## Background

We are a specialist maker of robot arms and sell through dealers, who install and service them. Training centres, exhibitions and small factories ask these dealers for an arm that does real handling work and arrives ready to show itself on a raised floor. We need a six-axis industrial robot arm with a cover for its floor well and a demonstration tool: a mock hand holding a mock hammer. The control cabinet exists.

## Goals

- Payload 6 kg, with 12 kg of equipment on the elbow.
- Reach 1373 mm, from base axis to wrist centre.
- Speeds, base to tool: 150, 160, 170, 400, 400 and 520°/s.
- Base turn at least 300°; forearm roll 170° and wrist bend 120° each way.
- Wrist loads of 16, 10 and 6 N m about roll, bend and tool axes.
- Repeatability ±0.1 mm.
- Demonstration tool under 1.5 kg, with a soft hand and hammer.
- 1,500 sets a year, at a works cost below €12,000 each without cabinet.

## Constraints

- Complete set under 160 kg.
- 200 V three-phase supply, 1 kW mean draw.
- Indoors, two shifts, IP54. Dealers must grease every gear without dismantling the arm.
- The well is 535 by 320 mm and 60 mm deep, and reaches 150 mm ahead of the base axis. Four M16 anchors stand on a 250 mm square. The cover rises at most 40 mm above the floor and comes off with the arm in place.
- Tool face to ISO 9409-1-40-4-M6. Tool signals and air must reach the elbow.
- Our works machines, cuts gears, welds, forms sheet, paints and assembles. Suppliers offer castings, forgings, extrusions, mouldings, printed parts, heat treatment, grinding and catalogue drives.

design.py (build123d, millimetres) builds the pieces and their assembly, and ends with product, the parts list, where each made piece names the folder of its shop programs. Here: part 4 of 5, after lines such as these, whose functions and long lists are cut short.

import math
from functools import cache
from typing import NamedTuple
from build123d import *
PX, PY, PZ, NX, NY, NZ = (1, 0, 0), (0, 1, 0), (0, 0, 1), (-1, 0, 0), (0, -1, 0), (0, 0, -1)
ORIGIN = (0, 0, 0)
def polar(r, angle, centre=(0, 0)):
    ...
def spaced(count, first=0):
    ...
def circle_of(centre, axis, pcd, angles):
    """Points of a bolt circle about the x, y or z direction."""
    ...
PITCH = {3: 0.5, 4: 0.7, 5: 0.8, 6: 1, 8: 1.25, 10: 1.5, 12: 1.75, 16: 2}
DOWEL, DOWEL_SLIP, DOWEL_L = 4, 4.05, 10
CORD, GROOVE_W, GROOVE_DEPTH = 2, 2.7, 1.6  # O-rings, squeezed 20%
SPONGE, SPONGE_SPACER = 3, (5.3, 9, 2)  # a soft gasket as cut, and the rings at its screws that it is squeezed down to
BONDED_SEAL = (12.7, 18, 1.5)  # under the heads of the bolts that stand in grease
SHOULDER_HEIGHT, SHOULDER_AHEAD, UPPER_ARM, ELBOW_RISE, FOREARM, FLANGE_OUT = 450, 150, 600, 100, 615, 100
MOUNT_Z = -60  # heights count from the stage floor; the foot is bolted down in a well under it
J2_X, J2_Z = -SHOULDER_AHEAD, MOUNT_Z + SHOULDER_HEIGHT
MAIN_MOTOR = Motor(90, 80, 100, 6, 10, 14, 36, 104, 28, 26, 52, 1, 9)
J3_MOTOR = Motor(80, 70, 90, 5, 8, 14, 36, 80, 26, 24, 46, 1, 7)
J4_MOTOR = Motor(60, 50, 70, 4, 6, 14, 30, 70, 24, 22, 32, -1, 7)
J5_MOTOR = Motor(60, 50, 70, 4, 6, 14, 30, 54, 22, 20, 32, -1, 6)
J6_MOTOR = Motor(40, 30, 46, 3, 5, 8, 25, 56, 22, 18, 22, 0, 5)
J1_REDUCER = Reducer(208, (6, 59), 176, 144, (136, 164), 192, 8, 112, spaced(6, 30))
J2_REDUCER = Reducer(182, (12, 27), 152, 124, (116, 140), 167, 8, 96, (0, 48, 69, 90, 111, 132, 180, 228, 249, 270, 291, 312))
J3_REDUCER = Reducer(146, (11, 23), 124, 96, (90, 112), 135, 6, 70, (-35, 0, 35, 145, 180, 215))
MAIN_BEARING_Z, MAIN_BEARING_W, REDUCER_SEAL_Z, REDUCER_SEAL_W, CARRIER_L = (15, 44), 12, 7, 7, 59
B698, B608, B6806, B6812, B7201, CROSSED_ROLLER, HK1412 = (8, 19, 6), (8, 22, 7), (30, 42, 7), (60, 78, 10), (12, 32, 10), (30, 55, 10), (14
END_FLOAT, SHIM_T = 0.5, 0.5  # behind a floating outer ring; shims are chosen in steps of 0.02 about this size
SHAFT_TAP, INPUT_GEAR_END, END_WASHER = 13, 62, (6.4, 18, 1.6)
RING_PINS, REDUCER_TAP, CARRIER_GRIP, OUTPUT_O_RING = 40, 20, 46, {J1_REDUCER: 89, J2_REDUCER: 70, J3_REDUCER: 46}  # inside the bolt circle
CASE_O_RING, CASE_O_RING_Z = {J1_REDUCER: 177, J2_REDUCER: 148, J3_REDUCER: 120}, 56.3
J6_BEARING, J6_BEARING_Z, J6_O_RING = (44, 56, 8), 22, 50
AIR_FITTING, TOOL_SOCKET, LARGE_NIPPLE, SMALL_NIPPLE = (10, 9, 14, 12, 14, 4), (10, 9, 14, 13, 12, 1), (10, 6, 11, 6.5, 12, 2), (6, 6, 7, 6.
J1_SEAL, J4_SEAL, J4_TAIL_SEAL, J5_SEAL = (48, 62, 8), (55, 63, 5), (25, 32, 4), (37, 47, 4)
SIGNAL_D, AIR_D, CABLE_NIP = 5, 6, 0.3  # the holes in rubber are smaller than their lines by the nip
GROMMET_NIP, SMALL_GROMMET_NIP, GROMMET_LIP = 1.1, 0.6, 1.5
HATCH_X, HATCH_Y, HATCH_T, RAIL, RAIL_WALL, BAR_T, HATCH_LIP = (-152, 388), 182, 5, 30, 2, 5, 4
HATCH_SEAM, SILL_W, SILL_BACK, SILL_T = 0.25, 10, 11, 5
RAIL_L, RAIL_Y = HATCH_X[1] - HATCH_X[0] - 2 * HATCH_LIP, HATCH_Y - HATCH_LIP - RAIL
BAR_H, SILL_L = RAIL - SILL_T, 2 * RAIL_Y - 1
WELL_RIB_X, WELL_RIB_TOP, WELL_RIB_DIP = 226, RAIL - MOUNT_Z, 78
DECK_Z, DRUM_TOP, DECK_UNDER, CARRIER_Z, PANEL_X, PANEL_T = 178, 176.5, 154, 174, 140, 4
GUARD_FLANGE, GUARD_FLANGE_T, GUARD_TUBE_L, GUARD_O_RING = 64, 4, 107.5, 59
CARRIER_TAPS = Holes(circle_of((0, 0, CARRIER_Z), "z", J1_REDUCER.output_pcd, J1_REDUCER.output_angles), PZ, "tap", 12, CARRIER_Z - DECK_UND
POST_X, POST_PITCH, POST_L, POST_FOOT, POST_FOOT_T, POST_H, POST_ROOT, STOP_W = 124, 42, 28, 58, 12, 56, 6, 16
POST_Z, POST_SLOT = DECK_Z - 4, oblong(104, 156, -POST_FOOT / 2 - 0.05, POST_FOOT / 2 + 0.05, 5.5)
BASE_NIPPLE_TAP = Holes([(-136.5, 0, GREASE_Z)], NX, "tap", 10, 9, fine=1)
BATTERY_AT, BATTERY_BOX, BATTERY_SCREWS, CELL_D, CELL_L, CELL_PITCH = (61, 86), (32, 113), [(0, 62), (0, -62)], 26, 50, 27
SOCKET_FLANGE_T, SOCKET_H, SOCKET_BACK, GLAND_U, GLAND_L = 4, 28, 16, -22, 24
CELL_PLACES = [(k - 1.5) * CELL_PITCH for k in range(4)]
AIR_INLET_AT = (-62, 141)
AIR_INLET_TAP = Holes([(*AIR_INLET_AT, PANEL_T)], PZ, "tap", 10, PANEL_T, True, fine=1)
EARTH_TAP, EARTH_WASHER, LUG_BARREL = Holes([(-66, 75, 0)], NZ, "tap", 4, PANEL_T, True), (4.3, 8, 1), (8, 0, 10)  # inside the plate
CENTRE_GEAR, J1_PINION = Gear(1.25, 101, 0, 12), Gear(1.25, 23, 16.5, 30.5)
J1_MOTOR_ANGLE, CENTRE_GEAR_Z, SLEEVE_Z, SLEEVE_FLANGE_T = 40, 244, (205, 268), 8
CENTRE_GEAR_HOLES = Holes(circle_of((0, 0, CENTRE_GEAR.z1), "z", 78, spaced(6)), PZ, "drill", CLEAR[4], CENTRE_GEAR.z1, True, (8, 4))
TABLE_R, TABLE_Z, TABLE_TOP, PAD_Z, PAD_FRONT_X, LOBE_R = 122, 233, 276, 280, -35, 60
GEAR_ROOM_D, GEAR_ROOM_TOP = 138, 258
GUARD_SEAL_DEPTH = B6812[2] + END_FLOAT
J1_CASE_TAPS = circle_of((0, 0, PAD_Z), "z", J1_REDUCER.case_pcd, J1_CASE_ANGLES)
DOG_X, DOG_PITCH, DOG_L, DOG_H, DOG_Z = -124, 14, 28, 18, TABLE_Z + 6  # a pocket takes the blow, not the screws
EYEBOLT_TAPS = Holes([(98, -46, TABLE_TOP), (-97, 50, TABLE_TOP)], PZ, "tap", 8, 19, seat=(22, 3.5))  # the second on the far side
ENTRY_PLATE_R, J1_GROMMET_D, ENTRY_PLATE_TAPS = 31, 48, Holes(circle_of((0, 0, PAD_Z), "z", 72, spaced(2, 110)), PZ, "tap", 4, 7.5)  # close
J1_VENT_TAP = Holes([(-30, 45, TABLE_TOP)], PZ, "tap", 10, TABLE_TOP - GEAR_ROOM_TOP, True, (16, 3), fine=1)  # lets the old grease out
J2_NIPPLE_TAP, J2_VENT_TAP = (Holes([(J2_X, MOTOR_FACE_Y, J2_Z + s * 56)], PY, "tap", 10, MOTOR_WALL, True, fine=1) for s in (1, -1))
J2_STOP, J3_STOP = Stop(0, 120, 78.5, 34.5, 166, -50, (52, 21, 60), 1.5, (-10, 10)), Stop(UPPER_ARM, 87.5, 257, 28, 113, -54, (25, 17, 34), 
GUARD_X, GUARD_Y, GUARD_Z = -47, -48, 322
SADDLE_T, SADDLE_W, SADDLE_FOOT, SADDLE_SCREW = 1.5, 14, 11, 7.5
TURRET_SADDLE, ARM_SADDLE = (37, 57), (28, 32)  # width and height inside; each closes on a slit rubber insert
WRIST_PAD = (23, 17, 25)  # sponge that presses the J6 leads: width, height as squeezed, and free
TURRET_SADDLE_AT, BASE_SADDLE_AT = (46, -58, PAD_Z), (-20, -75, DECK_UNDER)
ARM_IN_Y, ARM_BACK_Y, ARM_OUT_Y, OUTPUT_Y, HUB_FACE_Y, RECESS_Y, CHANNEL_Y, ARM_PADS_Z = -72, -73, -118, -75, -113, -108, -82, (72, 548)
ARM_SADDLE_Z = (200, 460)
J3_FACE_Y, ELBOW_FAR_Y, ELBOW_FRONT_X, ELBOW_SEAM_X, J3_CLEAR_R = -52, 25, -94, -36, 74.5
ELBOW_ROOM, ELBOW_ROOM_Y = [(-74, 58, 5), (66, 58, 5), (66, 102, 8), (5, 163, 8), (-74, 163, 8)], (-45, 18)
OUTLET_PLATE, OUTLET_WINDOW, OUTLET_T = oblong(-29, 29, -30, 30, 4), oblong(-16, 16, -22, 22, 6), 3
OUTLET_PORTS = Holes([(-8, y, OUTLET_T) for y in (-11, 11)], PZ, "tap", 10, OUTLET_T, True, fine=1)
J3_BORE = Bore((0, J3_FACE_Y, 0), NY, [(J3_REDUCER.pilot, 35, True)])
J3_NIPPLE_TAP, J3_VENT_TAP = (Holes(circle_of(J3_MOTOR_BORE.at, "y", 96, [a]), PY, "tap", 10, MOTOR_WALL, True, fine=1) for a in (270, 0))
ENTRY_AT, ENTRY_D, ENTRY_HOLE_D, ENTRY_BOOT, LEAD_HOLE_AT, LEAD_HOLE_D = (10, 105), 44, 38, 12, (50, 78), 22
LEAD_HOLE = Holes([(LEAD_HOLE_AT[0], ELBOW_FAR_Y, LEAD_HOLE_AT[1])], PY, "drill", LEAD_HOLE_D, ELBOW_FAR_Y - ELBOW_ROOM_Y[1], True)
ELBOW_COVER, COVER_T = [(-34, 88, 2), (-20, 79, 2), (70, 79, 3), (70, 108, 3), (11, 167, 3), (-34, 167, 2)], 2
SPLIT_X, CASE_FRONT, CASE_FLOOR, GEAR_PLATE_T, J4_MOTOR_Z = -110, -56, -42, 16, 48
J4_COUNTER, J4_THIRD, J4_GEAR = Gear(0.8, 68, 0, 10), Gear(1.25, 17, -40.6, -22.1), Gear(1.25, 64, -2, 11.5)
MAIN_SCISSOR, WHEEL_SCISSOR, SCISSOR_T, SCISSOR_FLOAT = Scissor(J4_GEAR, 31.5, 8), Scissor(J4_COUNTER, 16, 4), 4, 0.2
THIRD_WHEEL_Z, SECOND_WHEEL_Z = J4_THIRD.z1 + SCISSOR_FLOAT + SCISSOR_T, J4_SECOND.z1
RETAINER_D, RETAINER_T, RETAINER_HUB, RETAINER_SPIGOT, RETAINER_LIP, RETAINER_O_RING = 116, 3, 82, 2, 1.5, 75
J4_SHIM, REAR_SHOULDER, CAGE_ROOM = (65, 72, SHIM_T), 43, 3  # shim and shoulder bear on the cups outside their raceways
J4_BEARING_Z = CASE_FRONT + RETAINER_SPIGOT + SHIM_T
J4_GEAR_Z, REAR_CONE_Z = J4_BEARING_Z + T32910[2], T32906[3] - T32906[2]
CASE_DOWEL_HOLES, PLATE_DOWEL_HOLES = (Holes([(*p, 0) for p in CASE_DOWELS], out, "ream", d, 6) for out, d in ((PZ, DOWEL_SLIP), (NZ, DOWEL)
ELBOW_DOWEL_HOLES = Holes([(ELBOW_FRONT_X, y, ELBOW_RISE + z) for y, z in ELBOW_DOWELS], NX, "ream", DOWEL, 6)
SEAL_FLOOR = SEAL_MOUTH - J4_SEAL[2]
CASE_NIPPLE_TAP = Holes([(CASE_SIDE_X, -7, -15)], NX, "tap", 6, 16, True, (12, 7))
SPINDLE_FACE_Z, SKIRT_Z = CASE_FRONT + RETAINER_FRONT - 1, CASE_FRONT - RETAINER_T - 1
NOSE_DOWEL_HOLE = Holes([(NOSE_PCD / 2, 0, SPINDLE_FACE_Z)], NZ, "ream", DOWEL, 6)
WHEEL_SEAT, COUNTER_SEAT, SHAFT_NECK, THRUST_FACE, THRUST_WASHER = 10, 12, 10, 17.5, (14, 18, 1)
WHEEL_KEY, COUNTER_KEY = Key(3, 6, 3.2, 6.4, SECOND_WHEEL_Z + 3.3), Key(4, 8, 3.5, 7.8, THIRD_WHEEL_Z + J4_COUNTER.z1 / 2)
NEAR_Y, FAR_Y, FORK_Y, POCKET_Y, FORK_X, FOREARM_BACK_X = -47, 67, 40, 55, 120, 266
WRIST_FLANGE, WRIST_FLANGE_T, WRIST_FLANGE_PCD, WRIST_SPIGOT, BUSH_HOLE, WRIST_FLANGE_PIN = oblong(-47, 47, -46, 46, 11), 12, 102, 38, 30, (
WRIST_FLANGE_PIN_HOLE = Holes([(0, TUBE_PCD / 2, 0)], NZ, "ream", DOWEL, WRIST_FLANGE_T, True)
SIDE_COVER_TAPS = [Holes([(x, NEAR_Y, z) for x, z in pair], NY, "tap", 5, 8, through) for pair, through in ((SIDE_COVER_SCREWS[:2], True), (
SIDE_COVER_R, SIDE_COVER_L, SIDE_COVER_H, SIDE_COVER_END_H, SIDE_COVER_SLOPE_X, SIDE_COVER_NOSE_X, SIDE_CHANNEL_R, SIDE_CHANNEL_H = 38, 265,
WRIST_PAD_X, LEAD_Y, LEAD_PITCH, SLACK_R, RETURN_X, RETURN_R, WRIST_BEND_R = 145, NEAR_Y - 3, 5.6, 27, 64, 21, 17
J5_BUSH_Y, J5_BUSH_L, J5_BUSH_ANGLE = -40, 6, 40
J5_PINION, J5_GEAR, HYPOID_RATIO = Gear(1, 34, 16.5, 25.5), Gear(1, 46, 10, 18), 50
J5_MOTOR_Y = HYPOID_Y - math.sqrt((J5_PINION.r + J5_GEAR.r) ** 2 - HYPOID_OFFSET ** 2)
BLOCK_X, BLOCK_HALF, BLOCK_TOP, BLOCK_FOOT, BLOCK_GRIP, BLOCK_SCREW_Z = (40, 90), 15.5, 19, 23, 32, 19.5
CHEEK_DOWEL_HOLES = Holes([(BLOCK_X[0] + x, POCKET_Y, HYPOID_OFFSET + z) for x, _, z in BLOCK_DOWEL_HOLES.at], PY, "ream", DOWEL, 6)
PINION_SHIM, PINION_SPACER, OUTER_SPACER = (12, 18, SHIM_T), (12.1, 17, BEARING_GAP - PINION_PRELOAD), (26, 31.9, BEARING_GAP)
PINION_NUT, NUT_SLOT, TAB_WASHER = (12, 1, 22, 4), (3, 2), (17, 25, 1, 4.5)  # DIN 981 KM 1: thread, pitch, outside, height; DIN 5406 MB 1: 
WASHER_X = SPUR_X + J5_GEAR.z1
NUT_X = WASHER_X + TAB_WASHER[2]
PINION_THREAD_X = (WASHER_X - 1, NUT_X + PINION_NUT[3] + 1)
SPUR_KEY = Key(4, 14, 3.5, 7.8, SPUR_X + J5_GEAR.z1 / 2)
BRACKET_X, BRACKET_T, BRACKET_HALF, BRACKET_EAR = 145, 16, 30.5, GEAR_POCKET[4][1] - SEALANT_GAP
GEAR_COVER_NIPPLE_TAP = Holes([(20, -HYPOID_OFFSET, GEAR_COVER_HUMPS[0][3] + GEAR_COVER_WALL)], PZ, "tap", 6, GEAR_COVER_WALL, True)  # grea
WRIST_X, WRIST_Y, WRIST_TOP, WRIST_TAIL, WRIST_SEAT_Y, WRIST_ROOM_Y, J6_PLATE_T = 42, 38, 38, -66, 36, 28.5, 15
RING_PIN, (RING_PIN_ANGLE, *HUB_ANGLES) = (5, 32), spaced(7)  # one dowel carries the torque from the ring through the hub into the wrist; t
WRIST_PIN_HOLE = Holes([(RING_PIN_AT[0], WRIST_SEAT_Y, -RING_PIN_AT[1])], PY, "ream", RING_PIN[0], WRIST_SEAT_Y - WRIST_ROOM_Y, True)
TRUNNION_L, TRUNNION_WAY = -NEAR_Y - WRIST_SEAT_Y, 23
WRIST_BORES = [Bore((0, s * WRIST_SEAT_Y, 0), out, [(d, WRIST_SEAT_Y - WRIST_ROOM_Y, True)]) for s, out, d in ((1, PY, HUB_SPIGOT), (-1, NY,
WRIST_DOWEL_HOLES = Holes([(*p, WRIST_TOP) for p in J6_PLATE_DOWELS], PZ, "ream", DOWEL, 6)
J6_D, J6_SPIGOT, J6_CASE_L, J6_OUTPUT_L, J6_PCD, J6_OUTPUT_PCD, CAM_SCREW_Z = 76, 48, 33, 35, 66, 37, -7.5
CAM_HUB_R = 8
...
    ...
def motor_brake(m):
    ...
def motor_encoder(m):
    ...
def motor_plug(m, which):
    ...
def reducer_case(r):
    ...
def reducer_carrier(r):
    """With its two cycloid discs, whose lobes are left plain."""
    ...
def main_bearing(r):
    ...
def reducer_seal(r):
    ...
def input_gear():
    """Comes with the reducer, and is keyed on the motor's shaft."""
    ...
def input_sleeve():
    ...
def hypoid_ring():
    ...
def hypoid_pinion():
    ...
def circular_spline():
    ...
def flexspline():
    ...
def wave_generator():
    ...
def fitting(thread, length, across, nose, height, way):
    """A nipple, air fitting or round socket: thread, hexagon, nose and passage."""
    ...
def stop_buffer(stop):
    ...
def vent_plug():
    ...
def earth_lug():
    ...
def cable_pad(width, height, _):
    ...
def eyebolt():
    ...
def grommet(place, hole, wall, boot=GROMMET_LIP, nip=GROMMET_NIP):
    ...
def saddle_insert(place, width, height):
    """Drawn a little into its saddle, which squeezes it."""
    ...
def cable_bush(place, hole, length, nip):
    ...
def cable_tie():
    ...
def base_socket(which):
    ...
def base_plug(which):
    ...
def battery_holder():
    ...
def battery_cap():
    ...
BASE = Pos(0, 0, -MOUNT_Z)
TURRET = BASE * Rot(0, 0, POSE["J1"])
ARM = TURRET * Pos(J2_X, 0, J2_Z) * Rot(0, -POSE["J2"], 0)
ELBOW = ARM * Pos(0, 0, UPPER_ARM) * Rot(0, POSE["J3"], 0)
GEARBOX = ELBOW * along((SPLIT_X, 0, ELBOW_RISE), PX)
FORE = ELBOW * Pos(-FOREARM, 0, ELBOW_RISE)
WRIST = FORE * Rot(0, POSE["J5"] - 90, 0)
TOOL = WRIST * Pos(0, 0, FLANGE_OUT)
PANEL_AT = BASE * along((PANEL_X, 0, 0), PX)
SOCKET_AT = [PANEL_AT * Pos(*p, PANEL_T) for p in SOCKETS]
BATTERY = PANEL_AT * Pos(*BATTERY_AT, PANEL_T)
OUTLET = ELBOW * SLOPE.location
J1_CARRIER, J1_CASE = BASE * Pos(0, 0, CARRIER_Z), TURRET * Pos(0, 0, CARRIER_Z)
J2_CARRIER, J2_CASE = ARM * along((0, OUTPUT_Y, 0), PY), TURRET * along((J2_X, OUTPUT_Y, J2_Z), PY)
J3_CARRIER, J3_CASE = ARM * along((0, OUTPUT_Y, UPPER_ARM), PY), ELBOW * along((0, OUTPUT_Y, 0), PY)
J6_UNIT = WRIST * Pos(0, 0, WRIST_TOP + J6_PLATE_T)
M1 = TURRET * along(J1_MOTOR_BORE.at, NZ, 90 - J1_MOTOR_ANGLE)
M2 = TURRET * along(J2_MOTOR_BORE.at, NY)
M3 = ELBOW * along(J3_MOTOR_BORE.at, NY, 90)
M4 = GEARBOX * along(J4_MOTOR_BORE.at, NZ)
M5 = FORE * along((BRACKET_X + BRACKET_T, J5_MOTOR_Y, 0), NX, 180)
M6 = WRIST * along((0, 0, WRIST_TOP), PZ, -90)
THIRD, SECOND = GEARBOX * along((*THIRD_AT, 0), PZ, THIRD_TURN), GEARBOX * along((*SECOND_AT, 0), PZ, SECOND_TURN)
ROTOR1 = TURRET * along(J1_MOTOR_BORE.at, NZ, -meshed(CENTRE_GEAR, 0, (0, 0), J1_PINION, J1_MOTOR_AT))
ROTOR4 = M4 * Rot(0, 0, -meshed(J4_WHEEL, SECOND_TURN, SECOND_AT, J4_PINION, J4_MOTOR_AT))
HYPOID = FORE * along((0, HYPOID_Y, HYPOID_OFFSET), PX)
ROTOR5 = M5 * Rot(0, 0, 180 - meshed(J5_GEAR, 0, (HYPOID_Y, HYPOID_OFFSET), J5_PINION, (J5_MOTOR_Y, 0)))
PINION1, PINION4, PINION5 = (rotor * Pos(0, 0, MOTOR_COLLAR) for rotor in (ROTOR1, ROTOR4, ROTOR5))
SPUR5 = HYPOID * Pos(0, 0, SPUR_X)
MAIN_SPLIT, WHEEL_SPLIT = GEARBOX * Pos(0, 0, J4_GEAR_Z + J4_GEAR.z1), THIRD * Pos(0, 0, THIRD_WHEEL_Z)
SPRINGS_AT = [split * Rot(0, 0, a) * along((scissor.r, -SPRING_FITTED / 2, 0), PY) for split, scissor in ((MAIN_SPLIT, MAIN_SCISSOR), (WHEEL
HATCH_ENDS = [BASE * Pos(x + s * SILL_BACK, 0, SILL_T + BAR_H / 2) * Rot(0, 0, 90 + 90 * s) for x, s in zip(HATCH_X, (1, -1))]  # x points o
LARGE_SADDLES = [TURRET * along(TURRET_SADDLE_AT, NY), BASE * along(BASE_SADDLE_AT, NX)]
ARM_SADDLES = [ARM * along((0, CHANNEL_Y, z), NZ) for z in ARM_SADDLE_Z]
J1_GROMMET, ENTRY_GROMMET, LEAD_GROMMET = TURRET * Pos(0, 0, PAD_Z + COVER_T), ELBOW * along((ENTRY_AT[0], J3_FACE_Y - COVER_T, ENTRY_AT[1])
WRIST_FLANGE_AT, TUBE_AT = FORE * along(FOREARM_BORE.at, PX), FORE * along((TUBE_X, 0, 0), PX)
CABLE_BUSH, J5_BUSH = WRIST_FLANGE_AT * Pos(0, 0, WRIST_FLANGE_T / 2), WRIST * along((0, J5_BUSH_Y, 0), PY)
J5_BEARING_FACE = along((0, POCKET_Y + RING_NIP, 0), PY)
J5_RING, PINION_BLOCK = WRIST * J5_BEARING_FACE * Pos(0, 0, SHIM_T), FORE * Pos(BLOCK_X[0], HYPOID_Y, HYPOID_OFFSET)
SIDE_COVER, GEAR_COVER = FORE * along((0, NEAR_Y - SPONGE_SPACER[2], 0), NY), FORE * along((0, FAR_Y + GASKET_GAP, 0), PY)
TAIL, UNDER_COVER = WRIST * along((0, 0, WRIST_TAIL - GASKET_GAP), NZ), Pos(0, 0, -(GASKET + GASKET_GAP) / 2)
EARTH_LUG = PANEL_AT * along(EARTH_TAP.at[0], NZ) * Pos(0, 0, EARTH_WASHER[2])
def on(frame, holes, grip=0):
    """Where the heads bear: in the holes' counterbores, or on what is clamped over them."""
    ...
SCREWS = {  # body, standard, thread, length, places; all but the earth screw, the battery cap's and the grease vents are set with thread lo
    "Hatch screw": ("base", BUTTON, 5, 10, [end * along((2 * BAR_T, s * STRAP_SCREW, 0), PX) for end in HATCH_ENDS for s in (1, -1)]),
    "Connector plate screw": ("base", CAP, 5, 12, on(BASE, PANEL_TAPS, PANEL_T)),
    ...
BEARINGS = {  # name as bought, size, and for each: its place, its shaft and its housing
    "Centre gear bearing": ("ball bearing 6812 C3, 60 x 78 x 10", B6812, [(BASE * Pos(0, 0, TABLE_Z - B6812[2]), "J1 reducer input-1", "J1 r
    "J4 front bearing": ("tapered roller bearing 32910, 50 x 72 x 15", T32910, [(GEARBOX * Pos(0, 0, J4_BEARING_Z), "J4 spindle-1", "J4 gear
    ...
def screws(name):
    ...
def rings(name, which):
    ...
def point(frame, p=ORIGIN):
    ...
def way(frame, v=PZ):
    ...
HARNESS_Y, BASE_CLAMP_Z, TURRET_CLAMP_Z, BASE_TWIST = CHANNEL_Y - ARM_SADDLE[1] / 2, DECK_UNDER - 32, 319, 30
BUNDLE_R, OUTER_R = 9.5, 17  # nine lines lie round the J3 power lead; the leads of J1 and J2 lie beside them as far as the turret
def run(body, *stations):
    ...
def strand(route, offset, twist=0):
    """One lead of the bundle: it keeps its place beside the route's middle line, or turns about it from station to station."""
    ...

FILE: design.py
def bend(body, centre, spoke, axis, angle, climb=0):
    """Stations round an arc, from the end of that spoke; it climbs along its axis."""
    steps, axis = round(angle / 30), Vector(axis)
    spokes = [Vector(spoke).rotate(Axis(ORIGIN, axis), angle * k / steps) for k in range(steps + 1)]
    return run(body, *((Vector(centre) + out + axis * climb * k / steps, axis.cross(out) * math.radians(angle) + axis * climb) for k, out in enumerate(spokes)))


def midway(first, second):
    """The station halfway between two on one link."""
    (p, u), (q, v) = (map(Vector, station[1:]) for station in (first, second))
    return [first[0], tuple((p + q) / 2 + (u - v) * (q - p).length / 8), tuple((q - p) * 6 - (u + v) * (q - p).length)]


def into_plug(body, motor_at, m, which):
    (w, length), at = plug_size(m), motor_at * plug_places(m)[which]
    return [[body, point(at, (w / 2, 0, length / 2)), way(at, NZ)]]


def from_socket(which, offset):
    """Each lead starts on its own pins."""
    return [["base", point(SOCKET_AT[which], (1.4 * offset[0] + 3, 1.2 * offset[1], -SOCKET_BACK)), list(NX)]]


# From the turret's grommet down to the clamp in the base, a slack loop takes the twist of J1
BASE_LOOP = run("base", ((0, 0, 150), PZ), ((16, 0, 76), PZ), ((-38, 0, 24), PX), ((-95, -38, 74), (0, 0.64, -0.77)), ((*BASE_SADDLE_AT[:2], BASE_CLAMP_Z), NX))
THROUGH_J1 = run("turret", ((0, 0, PAD_Z + COVER_T), PZ))
OVER_TABLE = run("turret", ((26, -18, 319), (0.75, -0.65, 0.15)), ((*TURRET_SADDLE_AT[:2], TURRET_CLAMP_Z), NY))
# The shoulder loop is 620 long and stands well out from the hub, which eases its bend with the arm laid right back
SHOULDER_LOOP = (run("turret", ((TURRET_SADDLE_AT[0], TURRET_SADDLE_AT[1] - SADDLE_W / 2, TURRET_CLAMP_Z), NY), ((17, -147, 296), (-0.5, -0.7, -0.5)), ((-61, -199, 260), (-0.95, -0.35, -0.05)), ((-148, -224, 308), (-0.45, -0.05, 0.9)))
                 + run("upper arm", ((-6, -206, 18), (-0.3, 0.4, 0.85)), ((-4, -148, 92), (0.1, 0.7, 0.7)), ((0, HARNESS_Y, ARM_SADDLE_Z[0] - SADDLE_W / 2), PZ)))
ELBOW_LOOP = (run("upper arm", ((0, HARNESS_Y, ARM_SADDLE_Z[1] + SADDLE_W / 2), PZ), ((0, -101, 497), (0, -0.15, 1)), ((6, -126, 552), (0.1, -0.6, 0.8)))
              + run("elbow", ((12, -158, 12), (0.6, -0.05, 0.8)), ((20, -138, 80), (-0.2, 0.6, 0.77)), ((ENTRY_AT[0], -74, ENTRY_AT[1]), PY), ((ENTRY_AT[0], J3_FACE_Y - COVER_T - ENTRY_BOOT, ENTRY_AT[1]), PY)))
IN_CHANNEL = run("upper arm", *(((0, HARNESS_Y, z), PZ) for z in ARM_SADDLE_Z))
TO_ELBOW = THROUGH_J1 + OVER_TABLE + SHOULDER_LOOP + IN_CHANNEL + ELBOW_LOOP + [["elbow", point(ENTRY_GROMMET), way(ENTRY_GROMMET, NZ)]]
TIES = [midway(*SHOULDER_LOOP[2:4])] + SHOULDER_LOOP[3:-1] + ELBOW_LOOP[3::2]
ROUND_J4_MOTOR = [run("elbow", ((61, 61, 69), (0.75, 1, 0)), ((62, 99, 107), (-0.9, 0.15, 1))), run("elbow", ((72, 55, 85), (0.8, 1.2, 1)))]


def to_far_side(angle):
    x, z = polar(5.3, angle, LEAD_HOLE_AT)
    return run("elbow", ((x, ELBOW_ROOM_Y[1] - GROMMET_LIP, z), PY), ((x, ELBOW_FAR_Y, z), PY))


def to_forearm(angle, in_bush):
    """Through the spindle; the length between the elbow's grommet and the bush takes the twist of J4."""
    y, z = polar(4.5, angle, (0, ELBOW_RISE))
    return run("elbow", ((-70, y, z), NX), ((SPLIT_X + SPINDLE_FACE_Z - 5, y, z), NX)) + [["forearm", point(CABLE_BUSH, in_bush), way(FORE, NX)]]


def round_j5(side):
    """Under the pad, round the trunnion, and back in a rising bend that aims at the axis."""
    off = side * LEAD_PITCH / 2
    return (run("forearm", ((172, LEAD_Y, off), NX), ((WRIST_PAD_X, LEAD_Y, off), NX), ((110 + side, LEAD_Y, 6 + off), (-1, 0, 0.45)), ((50, LEAD_Y, SLACK_R + off), NX))
            + bend("forearm", (0, LEAD_Y, 0), (0, 0, SLACK_R + off), NY, 180)
            + bend("forearm", (RETURN_X, LEAD_Y - 3, RETURN_R - SLACK_R), (0, 0, -RETURN_R - off), NY, 190, 11 - side))


def through_wrist(which, side):
    """From the bush in the trunnion, two quarter bends lead past the J6 motor to its plug."""
    x, z = polar(side * LEAD_PITCH / 2, J5_BUSH_ANGLE)
    start, end = Vector(x, J5_BUSH_Y, z), (WRIST.inverse() * Pos(*into_plug("wrist", M6, J6_MOTOR, which)[0][1])).position
    aside = Vector(end.X - x, 0, end.Z - z).normalized()
    axis, spoke = Vector(PY).cross(aside), aside * WRIST_BEND_R
    return bend("wrist", start + spoke, -spoke, axis, 90) + bend("wrist", end - spoke, (0, -WRIST_BEND_R, 0), -axis, 90)[:-1]


def motor_leads():
    """Power with brake (0) and encoder (1) for each motor: which, place in the bundle, route, last stretch, and the motor."""
    for k, s in ((0, -1), (1, 1)):
        yield k, polar(OUTER_R, -20 + 40 * k), THROUGH_J1, run("turret", ((53 + 2 * s, -13 - s, 324 + 12 * k), (0.8, -0.05, 0.6))), ("turret", M1, MAIN_MOTOR)
        yield k, polar(OUTER_R, 180 - 40 * k), THROUGH_J1, run("turret", ((-42, 34, 364 + 9 * s), (-0.6, 0.5, 0.6)), ((-95, 90, J2_Z + 9 * s), (-0.2, 1, 0))), ("turret", M2, MAIN_MOTOR)
        yield k, polar(BUNDLE_R * k, 180), TO_ELBOW, to_far_side(225 + 90 * k), ("elbow", M3, J3_MOTOR)
        yield k, polar(BUNDLE_R, 260 - 40 * k), TO_ELBOW, to_far_side(135 - 90 * k) + ROUND_J4_MOTOR[k], ("elbow", M4, J4_MOTOR)
        yield k, polar(BUNDLE_R, 340 - 40 * k), TO_ELBOW, to_forearm(45 * s, (1, 6 * s)), ("forearm", M5, J5_MOTOR)
        yield k, polar(BUNDLE_R, 20 + 40 * k), TO_ELBOW, (
            to_forearm(135 * s, (-9, 3.5 * s)) + run("forearm", ((240, -16, 3.5 * s), (-1, -0.5, 0))) + round_j5(s) + through_wrist(k, s)), ("wrist", M6, J6_MOTOR)


@cache
def harness():
    """Diameter, finish and stations of each line: the motor leads, the tool signal lead and the air tube."""
    def up_to(route, offset):
        return strand(BASE_LOOP, offset, BASE_TWIST)[::-1] + strand(route, offset)

    tool, air = polar(BUNDLE_R, 100), polar(BUNDLE_R, 140)
    outlets = [[["elbow", point(OUTLET, (x, y, OUTLET_T - AIR_FITTING[1])), way(OUTLET)]] for x, y, _ in OUTLET_PORTS.at]
    return [*((SIGNAL_D if k else motor[2].power_lead, "black rubber", from_socket(k, offset) + up_to(route, offset) + end + into_plug(*motor, k)) for k, offset, route, end, motor in motor_leads()),
            (SIGNAL_D, "black rubber", from_socket(1, tool) + up_to(TO_ELBOW, tool) + outlets[0]),
            (AIR_D, "black plastic", [["base", point(PANEL_AT, (*AIR_INLET_AT, PANEL_T - AIR_FITTING[1])), list(NX)]] + up_to(TO_ELBOW, air) + outlets[1])]


if __name__ == "__main__":
    rail, bar, strap, sill, well_wall = make_hatch_rail(), make_hatch_bar(), make_hatch_strap(), make_well_sill(), make_well_wall()
    turret_clamp, arm_clamp, scissor_spring, pinion_spacer = make_turret_cable_clamp(), make_arm_cable_clamp(), make_scissor_spring(), make_j5_pinion_spacer()
    arm_insert = saddle_insert(ARM_SADDLES[0], *ARM_SADDLE)
    assembly = Compound(children=[
        BASE * Pos(0, 0, RAIL + HATCH_T) * Rot(180, 0, 0) * make_cable_hatch_plate(),  # Cable hatch plate-1
        BASE * Pos(0, 0, RAIL) * make_hatch_plate(),  # Hatch plate-1
        *[BASE * Pos(HATCH_X[0] + HATCH_LIP, s * (RAIL_Y + RAIL / 2), RAIL / 2) * rail for s in (-1, 1)],  # Hatch rail
        *[end * Pos(BAR_T / 2, 0, 0) * Rot(180 * (k + half), 0, 0) * bar for half in (0, 1) for k, end in enumerate(HATCH_ENDS)],  # Hatch bar
        *[end * along((BAR_T, 0, 0), PX) * strap for end in HATCH_ENDS],  # Hatch strap
        *[end * Pos(SILL_W / 2, 0, -(BAR_H + SILL_T) / 2) * sill for end in HATCH_ENDS],  # Well sill

        *[BASE * along((sum(HATCH_X) / 2, 0, MOUNT_Z), PZ, a) * well_wall for a in spaced(2)],  # Well wall
        BASE * Pos(WELL_RIB_X, 0, MOUNT_Z) * make_well_rib(),  # Well rib-1
        BASE * make_base(),  # Base-1
        PANEL_AT * make_connector_plate(),  # Connector plate-1
        SOCKET_AT[0] * base_socket(0),  # Base socket-1
        SOCKET_AT[0] * base_plug(0),  # Base plug-1
        SOCKET_AT[1] * base_socket(1),  # Signal socket-1
        SOCKET_AT[1] * base_plug(1),  # Signal plug-1
        BATTERY * battery_holder(),  # Battery holder-1
        BATTERY * battery_cap(),  # Battery cap-1
        *[BATTERY * Pos(0, v, SOCKET_FLANGE_T - CELL_L) * cell() for v in CELL_PLACES],  # Backup cell
        *[at * fitting(*AIR_FITTING) for at in on(PANEL_AT, AIR_INLET_TAP) + on(OUTLET, OUTLET_PORTS)[1:]],  # Air fitting
        on(PANEL_AT, EARTH_TAP)[0] * ring(*EARTH_WASHER),  # Earth washer-1
        EARTH_LUG * earth_lug(),  # Earth lug-1
        BASE * Pos(0, 0, CARRIER_Z - GUARD_FLANGE_T) * make_guard_tube(),  # Guard tube-1
        BASE * Pos(0, 0, CARRIER_Z - GUARD_FLANGE_T + GROOVE_DEPTH / 2) * o_ring(GUARD_O_RING),  # Guard tube O ring-1
        BASE * Pos(POST_X, 0, POST_Z) * make_stop_post(),  # Stop post-1
        J1_CARRIER * reducer_carrier(J1_REDUCER),  # J1 reducer carrier-1
        J1_CASE * reducer_case(J1_REDUCER),  # J1 reducer case-1
        *[J1_CASE * Pos(0, 0, z) * main_bearing(J1_REDUCER) for z in MAIN_BEARING_Z],  # J1 reducer bearing
        J1_CASE * Pos(0, 0, REDUCER_SEAL_Z) * reducer_seal(J1_REDUCER),  # J1 reducer seal-1
        TURRET * input_sleeve(),  # J1 reducer input-1
        J1_CARRIER * Pos(0, 0, GROOVE_DEPTH / 2) * o_ring(OUTPUT_O_RING[J1_REDUCER]),  # J1 output O ring-1
        J1_CASE * Pos(0, 0, CARRIER_L - GROOVE_DEPTH / 2) * o_ring(CASE_O_RING[J1_REDUCER]),  # J1 case O ring-1
        *[at * ring(*BONDED_SEAL) for at in on(BASE, CARRIER_TAPS, CARRIER_GRIP)],  # Carrier bolt washer
        TURRET * Pos(0, 0, CENTRE_GEAR_Z) * make_centre_gear(),  # Centre gear-1
        PINION1 * make_j1_pinion(),  # J1 pinion-1
        PINION1 * Pos(0, 0, J1_PINION.z1) * ring(*END_WASHER),  # J1 pinion washer-1
        TURRET * make_turret(),  # Turret-1
        BASE * along((0, 0, GEAR_ROOM_TOP + GUARD_SEAL_DEPTH + J1_SEAL[2]), NZ) * lip_seal(*J1_SEAL),  # Guard tube seal-1
        TURRET * along((DOG_X, 0, DOG_Z), NZ) * make_stop_dog(),  # Stop dog-1
        *[at * eyebolt() for at in on(TURRET, EYEBOLT_TAPS)],  # Eyebolt
        TURRET * along((GUARD_X, GUARD_Y, GUARD_Z), PY, 180) * make_cable_guard(),  # Cable guard-1
        *[at * Pos(0, 0, -SADDLE_W / 2) * turret_clamp for at in LARGE_SADDLES],  # Turret cable clamp
        LARGE_SADDLES[0] * saddle_insert(LARGE_SADDLES[0], *TURRET_SADDLE),  # Turret cable insert-1
        LARGE_SADDLES[1] * saddle_insert(LARGE_SADDLES[1], *TURRET_SADDLE),  # Base cable insert-1
        TURRET * Pos(0, 0, PAD_Z) * make_cable_entry_plate(),  # Cable entry plate-1
        J1_GROMMET * grommet(J1_GROMMET, J1_GROMMET_D, COVER_T),  # J1 grommet-1
        *[Location(Plane(origin=p, z_dir=v)) * cable_tie() for _, p, v in TIES],  # Cable tie
        *[at * fitting(*LARGE_NIPPLE) for at in on(BASE, BASE_NIPPLE_TAP) + on(TURRET, J2_NIPPLE_TAP) + on(ELBOW, J3_NIPPLE_TAP)],  # Grease nipple
        *[at * vent_plug() for at in on(TURRET, J1_VENT_TAP) + on(TURRET, J2_VENT_TAP) + on(ELBOW, J3_VENT_TAP)],  # Grease outlet plug
        *[at * motor_stator(MAIN_MOTOR) for at in (M1, M2)],  # Main motor stator
        *[at * motor_rotor(MAIN_MOTOR) for at in (ROTOR1, M2)],  # Main motor rotor
        *[at * end * motor_bearing(MAIN_MOTOR) for at in (M1, M2) for end in rotor_bearing_places(MAIN_MOTOR)],  # Main motor bearing
        *[at * motor_brake(MAIN_MOTOR) for at in (M1, M2)],  # Main motor brake
        *[at * motor_encoder(MAIN_MOTOR) for at in (M1, M2)],  # Main motor encoder
        *[at * plug_places(MAIN_MOTOR)[0] * motor_plug(MAIN_MOTOR, 0) for at in (M1, M2)],  # Main motor plug
        *[at * plug_places(MAIN_MOTOR)[1] * motor_plug(MAIN_MOTOR, 1) for at in (M1, M2)],  # Main motor encoder plug
        *[at * Pos(0, 0, -GROOVE_DEPTH / 2) * o_ring(MAIN_MOTOR.pilot + 2) for at in (M1, M2)],  # Main motor O ring
        *[at * motor_seal(MAIN_MOTOR) for at in (M1, M2)],  # Main motor seal
        J2_CASE * reducer_case(J2_REDUCER),  # J2 reducer case-1
        J2_CARRIER * reducer_carrier(J2_REDUCER),  # J2 reducer carrier-1
        *[J2_CASE * Pos(0, 0, z) * main_bearing(J2_REDUCER) for z in MAIN_BEARING_Z],  # J2 reducer bearing
        J2_CASE * Pos(0, 0, REDUCER_SEAL_Z) * reducer_seal(J2_REDUCER),  # J2 reducer seal-1
        M2 * input_gear(),  # J2 reducer input-1
        J2_CARRIER * Pos(0, 0, GROOVE_DEPTH / 2) * o_ring(OUTPUT_O_RING[J2_REDUCER]),  # J2 output O ring-1
        J2_CASE * Pos(0, 0, CASE_O_RING_Z) * o_ring(CASE_O_RING[J2_REDUCER]),  # J2 case O ring-1
        ARM * make_upper_arm(),  # Upper arm-1
        ARM * along((0, ARM_OUT_Y, 0), NY) * make_arm_cover(),  # Arm cover-1
        *[at * Pos(0, 0, -SADDLE_W / 2) * arm_clamp for at in ARM_SADDLES],  # Arm cable clamp
        *[at * arm_insert for at in ARM_SADDLES],  # Arm cable insert
        *[ARM * seat * stop_buffer(J2_STOP) for seat in buffer_seats(J2_STOP)],  # J2 stop buffer
        *[ARM * seat * stop_buffer(J3_STOP) for seat in buffer_seats(J3_STOP)],  # J3 stop buffer
        J3_CASE * reducer_case(J3_REDUCER),  # J3 reducer case-1
        J3_CARRIER * reducer_carrier(J3_REDUCER),  # J3 reducer carrier-1
        *[J3_CASE * Pos(0, 0, z) * main_bearing(J3_REDUCER) for z in MAIN_BEARING_Z],  # J3 reducer bearing
        J3_CASE * Pos(0, 0, REDUCER_SEAL_Z) * reducer_seal(J3_REDUCER),  # J3 reducer seal-1
        M3 * input_gear(),  # J3 reducer input-1
        J3_CARRIER * Pos(0, 0, GROOVE_DEPTH / 2) * o_ring(OUTPUT_O_RING[J3_REDUCER]),  # J3 output O ring-1
        J3_CASE * Pos(0, 0, CASE_O_RING_Z) * o_ring(CASE_O_RING[J3_REDUCER]),  # J3 case O ring-1
        M3 * motor_stator(J3_MOTOR),  # J3 motor stator-1
        M3 * motor_rotor(J3_MOTOR),  # J3 motor rotor-1
        *[M3 * end * motor_bearing(J3_MOTOR) for end in rotor_bearing_places(J3_MOTOR)],  # J3 motor bearing
        M3 * motor_brake(J3_MOTOR),  # J3 motor brake-1
        M3 * motor_encoder(J3_MOTOR),  # J3 motor encoder-1
        M3 * plug_places(J3_MOTOR)[0] * motor_plug(J3_MOTOR, 0),  # J3 motor plug-1
        M3 * plug_places(J3_MOTOR)[1] * motor_plug(J3_MOTOR, 1),  # J3 motor encoder plug-1
        M3 * Pos(0, 0, -GROOVE_DEPTH / 2) * o_ring(J3_MOTOR.pilot + 2),  # J3 motor O ring-1
        M3 * motor_seal(J3_MOTOR),  # J3 motor seal-1
        ELBOW * make_elbow_housing(),  # Elbow housing-1
        ELBOW * along(J3_BORE.at, NY) * make_elbow_cover(),  # Elbow cover-1
        ELBOW * along((0, J3_FACE_Y - COVER_T, 0), NY) * make_cable_tie_bracket(),  # Cable tie bracket-1
        LEAD_GROMMET * grommet(LEAD_GROMMET, LEAD_HOLE_D, LEAD_HOLE.depth, nip=SMALL_GROMMET_NIP),  # Grommet-1
        ENTRY_GROMMET * grommet(ENTRY_GROMMET, ENTRY_HOLE_D, COVER_T, ENTRY_BOOT),  # Entry grommet-1
        OUTLET * make_outlet_plate(),  # Outlet plate-1
        on(OUTLET, OUTLET_PORTS)[0] * fitting(*TOOL_SOCKET),  # Tool signal socket-1
        GEARBOX * make_j4_gear_plate(),  # J4 gear plate-1
        GEARBOX * make_j4_gear_case(),  # J4 gear case-1
        *[at * fitting(*SMALL_NIPPLE) for at in on(GEARBOX, CASE_NIPPLE_TAP) + on(GEAR_COVER, GEAR_COVER_NIPPLE_TAP)],  # Small grease nipple
        *[at * dowel(DOWEL, DOWEL_L) for frame, holes in ((ELBOW, ELBOW_DOWEL_HOLES), (GEARBOX, PLATE_DOWEL_HOLES), (WRIST, WRIST_DOWEL_HOLES), (FORE, CHEEK_DOWEL_HOLES), (GEARBOX, NOSE_DOWEL_HOLE)) for at in on(frame, holes, -DOWEL_L / 2)],  # Dowel
        GEARBOX * Pos(0, 0, CASE_FRONT) * make_j4_retainer(),  # J4 retainer-1
        GEARBOX * Pos(0, 0, CASE_FRONT - GROOVE_DEPTH / 2) * o_ring(RETAINER_O_RING),  # J4 retainer O ring-1
        GEARBOX * Pos(0, 0, CASE_FRONT + SEAL_FLOOR) * lip_seal(*J4_SEAL),  # J4 seal-1
        GEARBOX * along((0, 0, GEAR_PLATE_T), NZ) * lip_seal(*J4_TAIL_SEAL),  # J4 tail seal-1
        GEARBOX * Pos(0, 0, J4_BEARING_Z - SHIM_T) * shim_ring(*J4_SHIM),  # J4 bearing shim-1
        THIRD * Pos(0, 0, CASE_FLOOR - HK1412[2]) * needle_cup(),  # Needle bearing-1
        THIRD * Pos(0, 0, CASE_FLOOR) * shim_ring(*THRUST_WASHER),  # Thrust washer-1
        M4 * motor_stator(J4_MOTOR),  # J4 motor stator-1
        ROTOR4 * motor_rotor(J4_MOTOR),  # J4 motor rotor-1
        *[M4 * end * motor_bearing(J4_MOTOR) for end in rotor_bearing_places(J4_MOTOR)],  # J4 motor bearing
        M4 * motor_brake(J4_MOTOR),  # J4 motor brake-1
        M4 * motor_encoder(J4_MOTOR),  # J4 motor encoder-1
        M4 * plug_places(J4_MOTOR)[0] * motor_plug(J4_MOTOR, 0),  # J4 motor plug-1
        M4 * plug_places(J4_MOTOR)[1] * motor_plug(J4_MOTOR, 1),  # J4 motor encoder plug-1
        M4 * Pos(0, 0, -GROOVE_DEPTH / 2) * o_ring(J4_MOTOR.pilot + 2),  # J4 motor O ring-1
        M4 * motor_seal(J4_MOTOR),  # J4 motor seal-1
        PINION4 * make_j4_motor_pinion(),  # J4 motor pinion-1
        SECOND * make_j4_second_pinion(),  # J4 second pinion-1
        THIRD * make_j4_third_pinion(),  # J4 third pinion-1
        SECOND * Pos(0, 0, SECOND_WHEEL_Z) * make_j4_first_wheel(),  # J4 first wheel-1
        WHEEL_SPLIT * make_j4_counter_gear(),  # J4 counter gear-1
        WHEEL_SPLIT * along((0, 0, -SCISSOR_T), PZ, tooth_play(J4_COUNTER)) * make_j4_scissor_wheel(),  # J4 scissor wheel-1
        MAIN_SPLIT * Rot(0, 0, tooth_play(J4_GEAR)) * make_j4_scissor_gear(),  # J4 scissor gear-1
        *[at * scissor_spring for at in SPRINGS_AT],  # Scissor spring
        SECOND * key_seat(WHEEL_KEY).location * parallel_key(WHEEL_KEY),  # Parallel key-1
        THIRD * key_seat(COUNTER_KEY).location * parallel_key(COUNTER_KEY),  # Counter gear key-1
        GEARBOX * Pos(0, 0, J4_GEAR_Z) * make_j4_main_gear(),  # J4 main gear-1
        GEARBOX * make_j4_spindle(),  # J4 spindle-1
        TUBE_AT * make_forearm_tube(),  # Forearm tube-1
        WRIST_FLANGE_AT * make_wrist_flange(),  # Wrist flange-1
        on(WRIST_FLANGE_AT, WRIST_FLANGE_PIN_HOLE, -(WRIST_FLANGE_T + WRIST_FLANGE_PIN[1]) / 2)[0] * dowel(*WRIST_FLANGE_PIN),  # Wrist flange pin-1
        FORE * make_forearm_housing(),  # Forearm housing-1
        CABLE_BUSH * cable_bush(CABLE_BUSH, BUSH_HOLE, WRIST_FLANGE_T, GROMMET_NIP),  # Forearm cable bush-1
        J5_BUSH * cable_bush(J5_BUSH, TRUNNION_WAY, J5_BUSH_L, SMALL_GROMMET_NIP),  # Trunnion cable bush-1
        SIDE_COVER * make_forearm_side_cover(),  # Forearm side cover-1
        SIDE_COVER * Pos(0, 0, -(SPONGE + SPONGE_SPACER[2]) / 2) * make_side_cover_gasket(),  # Side cover gasket-1
        *[at * ring(*SPONGE_SPACER) for taps in SIDE_COVER_TAPS for at in on(FORE, taps)],  # Side cover spacer
        SIDE_COVER * along((WRIST_PAD_X, 0, SIDE_CHANNEL_H), NZ, 90) * cable_pad(*WRIST_PAD),  # Wrist cable pad-1
        GEAR_COVER * make_j5_gear_cover(),  # J5 gear cover-1
        GEAR_COVER * UNDER_COVER * make_gear_cover_gasket(),  # Gear cover gasket-1
        M5 * motor_stator(J5_MOTOR),  # J5 motor stator-1
        ROTOR5 * motor_rotor(J5_MOTOR),  # J5 motor rotor-1
        *[M5 * end * motor_bearing(J5_MOTOR) for end in rotor_bearing_places(J5_MOTOR)],  # J5 motor bearing
        M5 * motor_brake(J5_MOTOR),  # J5 motor brake-1
        M5 * motor_encoder(J5_MOTOR),  # J5 motor encoder-1
        M5 * plug_places(J5_MOTOR)[0] * motor_plug(J5_MOTOR, 0),  # J5 motor plug-1
        M5 * plug_places(J5_MOTOR)[1] * motor_plug(J5_MOTOR, 1),  # J5 motor encoder plug-1
        M5 * Pos(0, 0, -GROOVE_DEPTH / 2) * o_ring(J5_MOTOR.pilot + 2),  # J5 motor O ring-1
        M5 * motor_seal(J5_MOTOR),  # J5 motor seal-1
        FORE * along((BRACKET_X, J5_MOTOR_Y, 0), PX) * make_j5_motor_bracket(),  # J5 motor bracket-1
        PINION5 * make_j5_motor_pinion(),  # J5 motor pinion-1
        SPUR5 * make_j5_spur_gear(),  # J5 spur gear-1
        HYPOID * key_seat(SPUR_KEY).location * parallel_key(SPUR_KEY),  # Spur gear key-1
        HYPOID * Pos(0, 0, NUT_X) * pinion_nut(),  # Pinion nut-1
        HYPOID * Pos(0, 0, WASHER_X) * tab_washer(),  # Pinion tab washer-1
        HYPOID * Pos(0, 0, BLOCK_X[0] - SHIM_T) * shim_ring(*PINION_SHIM),  # Pinion shim-1
        *[HYPOID * Pos(0, 0, x) * pinion_spacer for x in (BLOCK_X[0] + B7201[2], BLOCK_X[1])],  # J5 pinion spacer
        HYPOID * Pos(0, 0, BLOCK_X[0] + B7201[2]) * make_j5_outer_spacer(),  # J5 outer spacer-1
        HYPOID * Pos(0, 0, BLOCK_X[1]) * make_j5_block_cap(),  # J5 block cap-1
        PINION_BLOCK * make_j5_bearing_block(),  # J5 bearing block-1
        HYPOID * hypoid_pinion(),  # J5 hypoid pinion-1
        J5_RING * hypoid_ring(),  # J5 hypoid ring-1
        J5_RING * Pos(0, 0, -SHIM_T) * make_j5_ring_shim(),  # J5 ring shim-1
        on(WRIST, WRIST_PIN_HOLE, 0.5 - WRIST_PIN_HOLE.depth)[0] * dowel(*RING_PIN),  # Ring pin-1
        FORE * J5_BEARING_FACE * make_j5_bearing_retainer(),  # J5 bearing retainer-1
        FORE * along((0, FORK_Y + 0.4, 0), PY) * lip_seal(*J5_SEAL),  # J5 seal-1
        WRIST * along(WRIST_BORES[0].at, PY) * make_j5_hub(),  # J5 hub-1
        WRIST * along(WRIST_BORES[1].at, NY) * make_j5_trunnion(),  # J5 trunnion-1
        WRIST * along(WRIST_BORES[1].at, NY) * make_j5_spacer_ring(),  # J5 spacer ring-1
        WRIST * make_wrist_body(),  # Wrist body-1
        TAIL * make_wrist_tail_cover(),  # Wrist tail cover-1
        TAIL * UNDER_COVER * make_tail_cover_gasket(),  # Tail cover gasket-1
        WRIST * Pos(0, 0, WRIST_TOP) * make_j6_plate(),  # J6 plate-1
        M6 * motor_stator(J6_MOTOR),  # J6 motor stator-1
        M6 * Rot(0, 0, 90) * motor_rotor(J6_MOTOR),  # J6 motor rotor-1
        *[M6 * end * motor_bearing(J6_MOTOR) for end in rotor_bearing_places(J6_MOTOR)],  # J6 motor bearing
        M6 * motor_brake(J6_MOTOR),  # J6 motor brake-1
        M6 * motor_encoder(J6_MOTOR),  # J6 motor encoder-1
        M6 * plug_places(J6_MOTOR)[0] * motor_plug(J6_MOTOR, 0),  # J6 motor plug-1
        M6 * plug_places(J6_MOTOR)[1] * motor_plug(J6_MOTOR, 1),  # J6 motor encoder plug-1
        M6 * Pos(0, 0, -GROOVE_DEPTH / 2) * o_ring(J6_MOTOR.pilot + 2),  # J6 motor O ring-1
        M6 * motor_seal(J6_MOTOR),  # J6 motor seal-1
        J6_UNIT * Pos(0, 0, GROOVE_DEPTH / 2) * o_ring(J6_O_RING),  # J6 case O ring-1
        J6_UNIT * circular_spline(),  # J6 circular spline-1
        J6_UNIT * Pos(0, 0, J6_BEARING_Z) * ring(*J6_BEARING),  # J6 output bearing-1
        J6_UNIT * along((0, 0, J6_CASE_L), NZ) * lip_seal(*J6_BEARING[:2], 3),  # J6 output seal-1
        J6_UNIT * flexspline(),  # J6 flexspline-1
        J6_UNIT * wave_generator(),  # J6 wave generator-1
        TOOL * make_tool_flange(),  # Tool flange-1
        on(TOOL, FLANGE_PIN_HOLE, -ISO_PIN)[0] * dowel(ISO_PIN, 2 * ISO_PIN),  # Flange pin-1
        TOOL * make_tool_adapter(),  # Tool adapter-1
        TOOL * make_tool_sleeve(),  # Tool sleeve-1
        TOOL * Pos(0, 0, TOOL_SLEEVE_Z[1]) * make_tool_stem(),  # Tool stem-1
        TOOL * Pos(0, 0, FIST_Z) * make_mock_fist(),  # Mock fist-1
        TOOL * Pos(0, 0, HANDLE_Z) * make_mock_hammer(),  # Mock hammer-1

        *rings("Centre gear bearing", inner_ring),  # Centre gear bearing inner ring
        *rings("Centre gear bearing", outer_ring),  # Centre gear bearing outer ring
        *rings("J4 front bearing", inner_ring),  # J4 front bearing inner ring
        *rings("J4 front bearing", outer_ring),  # J4 front bearing outer ring
        *rings("J4 rear bearing", inner_ring),  # J4 rear bearing inner ring
        *rings("J4 rear bearing", outer_ring),  # J4 rear bearing outer ring
        *rings("Sealed bearing", inner_ring),  # Sealed bearing inner ring
        *rings("Sealed bearing", outer_ring),  # Sealed bearing outer ring
        *rings("Third shaft bearing", inner_ring),  # Third shaft bearing inner ring
        *rings("Third shaft bearing", outer_ring),  # Third shaft bearing outer ring
        *rings("Second shaft bearing", inner_ring),  # Second shaft bearing inner ring
        *rings("Second shaft bearing", outer_ring),  # Second shaft bearing outer ring
        *rings("Second shaft rear bearing", inner_ring),  # Second shaft rear bearing inner ring
        *rings("Second shaft rear bearing", outer_ring),  # Second shaft rear bearing outer ring
        *rings("Hypoid bearing", inner_ring),  # Hypoid bearing inner ring
        *rings("Hypoid bearing", outer_ring),  # Hypoid bearing outer ring
        *rings("J5 main bearing", inner_ring),  # J5 main bearing inner ring
        *rings("J5 main bearing", outer_ring),  # J5 main bearing outer ring
        *screws("Connector plate screw"),  # Connector plate screw
        *screws("Hatch screw"),  # Hatch screw
        *screws("Socket screw"),  # Socket screw
        *screws("Earth screw"),  # Earth screw
        *screws("Base clamp screw"),  # Base clamp screw
        *screws("Battery cap screw"),  # Battery cap screw
        *screws("J1 carrier bolt"),  # J1 carrier bolt
        *screws("Stop post screw"),  # Stop post screw
        *screws("Centre gear screw"),  # Centre gear screw
        *screws("J1 pinion screw"),  # J1 pinion screw
        *screws("J2 input screw"),  # J2 input screw
        *screws("J3 input screw"),  # J3 input screw
        *screws("Table bolt"),  # Table bolt
        *screws("Stop dog screw"),  # Stop dog screw
        *screws("J1 motor screw"),  # J1 motor screw
        *screws("J2 motor screw"),  # J2 motor screw
        *screws("J2 case bolt"),  # J2 case bolt
        *screws("Cable guard screw"),  # Cable guard screw
        *screws("Turret clamp screw"),  # Turret clamp screw
        *screws("Entry plate screw"),  # Entry plate screw
        *screws("Shoulder bolt"),  # Shoulder bolt
        *screws("Elbow bolt"),  # Elbow bolt
        *screws("Buffer screw"),  # Buffer screw
        *screws("Arm clamp screw"),  # Arm clamp screw
        *screws("Arm cover screw"),  # Arm cover screw
        *screws("Arm cover end screw"),  # Arm cover end screw
        *screws("J3 case bolt"),  # J3 case bolt
        *screws("J3 motor screw"),  # J3 motor screw
        *screws("Elbow cover screw"),  # Elbow cover screw
        *screws("Outlet plate screw"),  # Outlet plate screw
        *screws("Gear plate screw"),  # Gear plate screw
        *screws("Gearbox bolt"),  # Gearbox bolt
        *screws("Gear case screw"),  # Gear case screw
        *screws("Grease vent screw"),  # Grease vent screw
        *screws("J4 retainer screw"),  # J4 retainer screw
        *screws("J4 motor screw"),  # J4 motor screw
        *screws("J4 pinion set screw"),  # J4 pinion set screw
        *screws("J4 gear screw"),  # J4 gear screw
        *screws("Spindle screw"),  # Spindle screw
        *screws("Tube screw"),  # Tube screw
        *screws("Wrist unit screw"),  # Wrist unit screw
        *screws("J5 retainer screw"),  # J5 retainer screw
        *screws("J5 motor screw"),  # J5 motor screw
        *screws("J5 bracket screw"),  # J5 bracket screw
        *screws("J5 block screw"),  # J5 block screw
        *screws("J5 cap screw"),  # J5 cap screw
        *screws("Side cover screw"),  # Side cover screw
        *screws("Gear cover screw"),  # Gear cover screw
        *screws("J5 vent screw"),  # J5 vent screw
        *screws("J5 pinion set screw"),  # J5 pinion set screw
        *screws("J5 ring screw"),  # J5 ring screw
        *screws("J6 plate screw"),  # J6 plate screw
        *screws("J6 case screw"),  # J6 case screw
        *screws("J6 motor screw"),  # J6 motor screw
        *screws("Tail cover screw"),  # Tail cover screw
        *screws("J6 plug screw"),  # J6 plug screw
        *screws("J6 cam set screw"),  # J6 cam set screw
        *screws("Flange screw"),  # Flange screw
        *screws("Adapter screw"),  # Adapter screw
        *screws("Sleeve screw"),  # Sleeve screw
    ])

    def named(*names):
        """Copies by name: all of a set of screws, both rings of a bearing, or the first copy if no number is given."""
        found = []
        for name in names:
            piece, _, number = name.partition("-")
            if name in SCREWS:
                found += [f"{name}-{k + 1}" for k in range(len(SCREWS[name][4]))]
            elif piece in BEARINGS:
                found += [f"{piece} {which} ring-{number or 1}" for which in ("inner", "outer")]
            else:
                found.append(name if number or name[0] == "@" else name + "-1")
        return found

    def several(name, *numbers):
        return [f"{name}-{k}" for k in numbers]

    def motor_case(name, k=1):
        return [f"{name} motor {part}-{k}" for part in ("stator", "seal", "brake", "encoder", "plug", "encoder plug")] + several(f"{name} motor bearing", 2 * k - 1, 2 * k)

    def motor(name, k=1):
        return motor_case(name, k) + [f"{name} motor rotor-{k}"]

    def reducer_outside(joint):
        return [f"{joint} reducer {part}" for part in ("case-1", "bearing-1", "bearing-2", "seal-1")]

    def made(material, finish, *names):
        return {name: {"folder": name.lower().replace(" ", "_"), "material": material, "finish": finish} for name in names}

    def bought(what, finish, grams, material="steel", threads=None):
        return {"bought": what, "finish": finish, "material": material, "grams": grams, **({"threads": threads} if threads else {})}

    def tapped(d, points, z0, z1):
        return [{"male": False, "d": d, "pitch": PITCH[d], "from": [p[0], p[1], z0], "to": [p[0], p[1], z1]} for p in points]

    def stud(d, length, pitch=1):
        return [{"male": True, "d": d, "pitch": pitch, "from": ORIGIN, "to": [0, 0, -length]}]

    def motor_pieces(name, m, rating, grams):
        what = f"AC servo motor 200 V {rating}, oil seal and absolute encoder"
        shaft = tapped(6, [ORIGIN], m.shaft_l, m.shaft_l - SHAFT_TAP) if m.keyed else None
        parts = {"stator": ("black paint", 0.55), "rotor": ("steel", 0.22), "bearing": ("steel", 0.012), "brake": ("black paint", 0.16), "encoder": ("#c0281e plastic", 0.034),
                 "plug": ("black plastic", 0.006), "encoder plug": ("black plastic", 0.006)}
        return {**{f"{name} motor {part}": bought(what, finish, round(share * grams), "PBT-GF30" if "plastic" in finish else "steel", shaft if part == "rotor" else None) for part, (finish, share) in parts.items()},
                f"{name} motor seal": bought(what, "black rubber", 1, "rubber NBR"), f"{name} motor O ring": {"bought": f"ORING {m.pilot + 2}x{CORD}"}}

    def reducer_pieces(joint, r, what, grams):
        hollow = r is J1_REDUCER
        return {f"{joint} reducer case": bought(what, "black paint", round(0.33 * grams), threads=tapped(8, J1_CASE_TAPS, CARRIER_L, CARRIER_L - REDUCER_TAP) if hollow else None),
                f"{joint} reducer carrier": bought(what, "blackened steel", round(0.52 * grams), threads=None if hollow else tapped(10, circle_of(ORIGIN, "z", r.output_pcd, r.output_angles), 0, REDUCER_TAP)),
                f"{joint} reducer bearing": bought(what, "steel", round(0.05 * grams)),
                f"{joint} reducer seal": bought(what, "black rubber", round(0.005 * grams), "rubber NBR"),
                f"{joint} reducer input": bought(what, "steel", 620, threads=tapped(4, CENTRE_GEAR_HOLES.at, CENTRE_GEAR_Z, CENTRE_GEAR_Z - SLEEVE_FLANGE_T)) if hollow else bought(what, "steel", 135),
                f"{joint} output O ring": {"bought": f"ORING {OUTPUT_O_RING[r]}x{CORD}"},
                f"{joint} case O ring": {"bought": f"ORING {CASE_O_RING[r]}x{CORD}"}}

    YELLOW, RED, GEAR_STEEL, BAR_ALLOY = "#f4c300 paint", "#d2301e paint", "case-hardening steel 16MnCr5", "aluminium 6061-T6"
    STRAIN_WAVE, HYPOID_SET = "strain wave reducer unit, size 17, 50:1, with crossed roller bearing", f"hypoid reducer gear set {HYPOID_RATIO}:1, lapped pair"
    CONNECTOR, CELL_BOX = "rectangular connector, size 16B, 500 V 16 A, socket and locking plug", "battery holder for four C cells, with brass inserts and cap"
    pieces = {
        **made("cast iron", YELLOW, "Base", "Turret"),
        **made("ductile iron", YELLOW, "Upper arm"),
        **made("aluminium A356", YELLOW, "Elbow housing", "J4 gear case", "Forearm housing", "Forearm side cover", "J5 gear cover", "Wrist body"),
        **made("mild steel S235", "black paint", "Hatch plate", "Cable hatch plate", "Hatch rail", "Hatch bar", "Hatch strap", "Well sill", "Well wall", "Well rib"),
        **made("mild steel S235", YELLOW, "Connector plate"),
        **made("structural steel S355", YELLOW, "Stop post"),
        **made("structural steel S355", "zinc steel", "J5 bearing retainer", "J5 block cap"),
        **made("spring steel", "steel", "Scissor spring"),
        **made("stainless steel 304", "steel", "J5 ring shim"),
        **made("steel DC01", YELLOW, "Cable guard", "Cable entry plate", "Turret cable clamp", "Arm cover", "Elbow cover", "Cable tie bracket", "Outlet plate", "Wrist tail cover"),
        **made("steel DC01", "zinc steel", "Arm cable clamp"),
        **made("steel C45", "blackened steel", "Guard tube", "Stop dog", "J4 spindle", "J5 hub", "J5 trunnion", "J5 spacer ring", "J5 pinion spacer", "J5 outer spacer", "Tool flange"),
        **made("steel C45", YELLOW, "J4 retainer"),
        **made(GEAR_STEEL, "steel", "Centre gear", "J1 pinion", "J4 motor pinion", "J4 second pinion", "J4 third pinion", "J4 first wheel", "J4 counter gear", "J4 scissor wheel",
               "J4 main gear", "J4 scissor gear", "J5 motor pinion", "J5 spur gear"),
        **made(BAR_ALLOY, YELLOW, "J4 gear plate", "Wrist flange"),
        **made(BAR_ALLOY, RED, "Forearm tube", "Tool sleeve"),
        **made(BAR_ALLOY, "aluminium", "J5 motor bracket", "J5 bearing block", "Tool adapter", "Tool stem"),
        **made(BAR_ALLOY, "black paint", "J6 plate"),
        **made("rubber NBR", "black rubber", "Gear cover gasket", "Tail cover gasket"),
        **made("foam", "black rubber", "Side cover gasket"),
        **made("foam", "#eeb000 plastic", "Mock fist"),
        **made("foam", "black plastic", "Mock hammer"),
        **motor_pieces("Main", MAIN_MOTOR, "1 kW, 4 N m, 4200 rpm, with brake 8 N m", 5600),
        **motor_pieces("J3", J3_MOTOR, "750 W, 2 N m, 5000 rpm, with brake 3 N m", 3400),
        **motor_pieces("J4", J4_MOTOR, "400 W, 1 N m, 5000 rpm, with brake 1.3 N m", 1700),
        **motor_pieces("J5", J5_MOTOR, "200 W, 0.64 N m, 5000 rpm, with brake 0.65 N m", 1300),
        **motor_pieces("J6", J6_MOTOR, "100 W, 0.32 N m, 5000 rpm, with brake 0.32 N m", 650),
        **reducer_pieces("J1", J1_REDUCER, "hollow cycloidal reducer 33:1, 490 N m, with angular-contact main bearings", 13000),
        **reducer_pieces("J2", J2_REDUCER, "cycloidal reducer 153:1, 412 N m, with angular-contact main bearings", 9300),
        **reducer_pieces("J3", J3_REDUCER, "cycloidal reducer 161:1, 167 N m, with angular-contact main bearings", 4700),
        "J6 case O ring": {"bought": f"ORING {J6_O_RING}x{CORD}"},
        "Guard tube O ring": {"bought": f"ORING {GUARD_O_RING}x{CORD}"},
        "J4 retainer O ring": {"bought": f"ORING {RETAINER_O_RING}x{CORD}"},
        "J5 hypoid pinion": bought(HYPOID_SET, "steel", 113, threads=[{"male": True, "d": PINION_NUT[0], "pitch": PINION_NUT[1], "from": [0, 0, PINION_THREAD_X[0]], "to": [0, 0, PINION_THREAD_X[1]]}]),
        "J5 hypoid ring": bought(HYPOID_SET, "steel", 190),
        "J6 circular spline": bought(STRAIN_WAVE, "blackened steel", 400),
        "J6 output bearing": bought(STRAIN_WAVE, "steel", 55),
        "J6 output seal": bought(STRAIN_WAVE, "black rubber", 3, "rubber NBR"),
        "J6 flexspline": bought(STRAIN_WAVE, "steel", 150, threads=tapped(3, FLANGE_HOLES.at, J6_OUTPUT_L, J6_OUTPUT_L - 9)),
        "J6 wave generator": bought(STRAIN_WAVE, "steel", 70, threads=[{"male": False, "d": 4, "pitch": PITCH[4], "from": [CAM_HUB_R, 0, CAM_SCREW_Z], "to": [J6_MOTOR.flat, 0, CAM_SCREW_Z]}]),
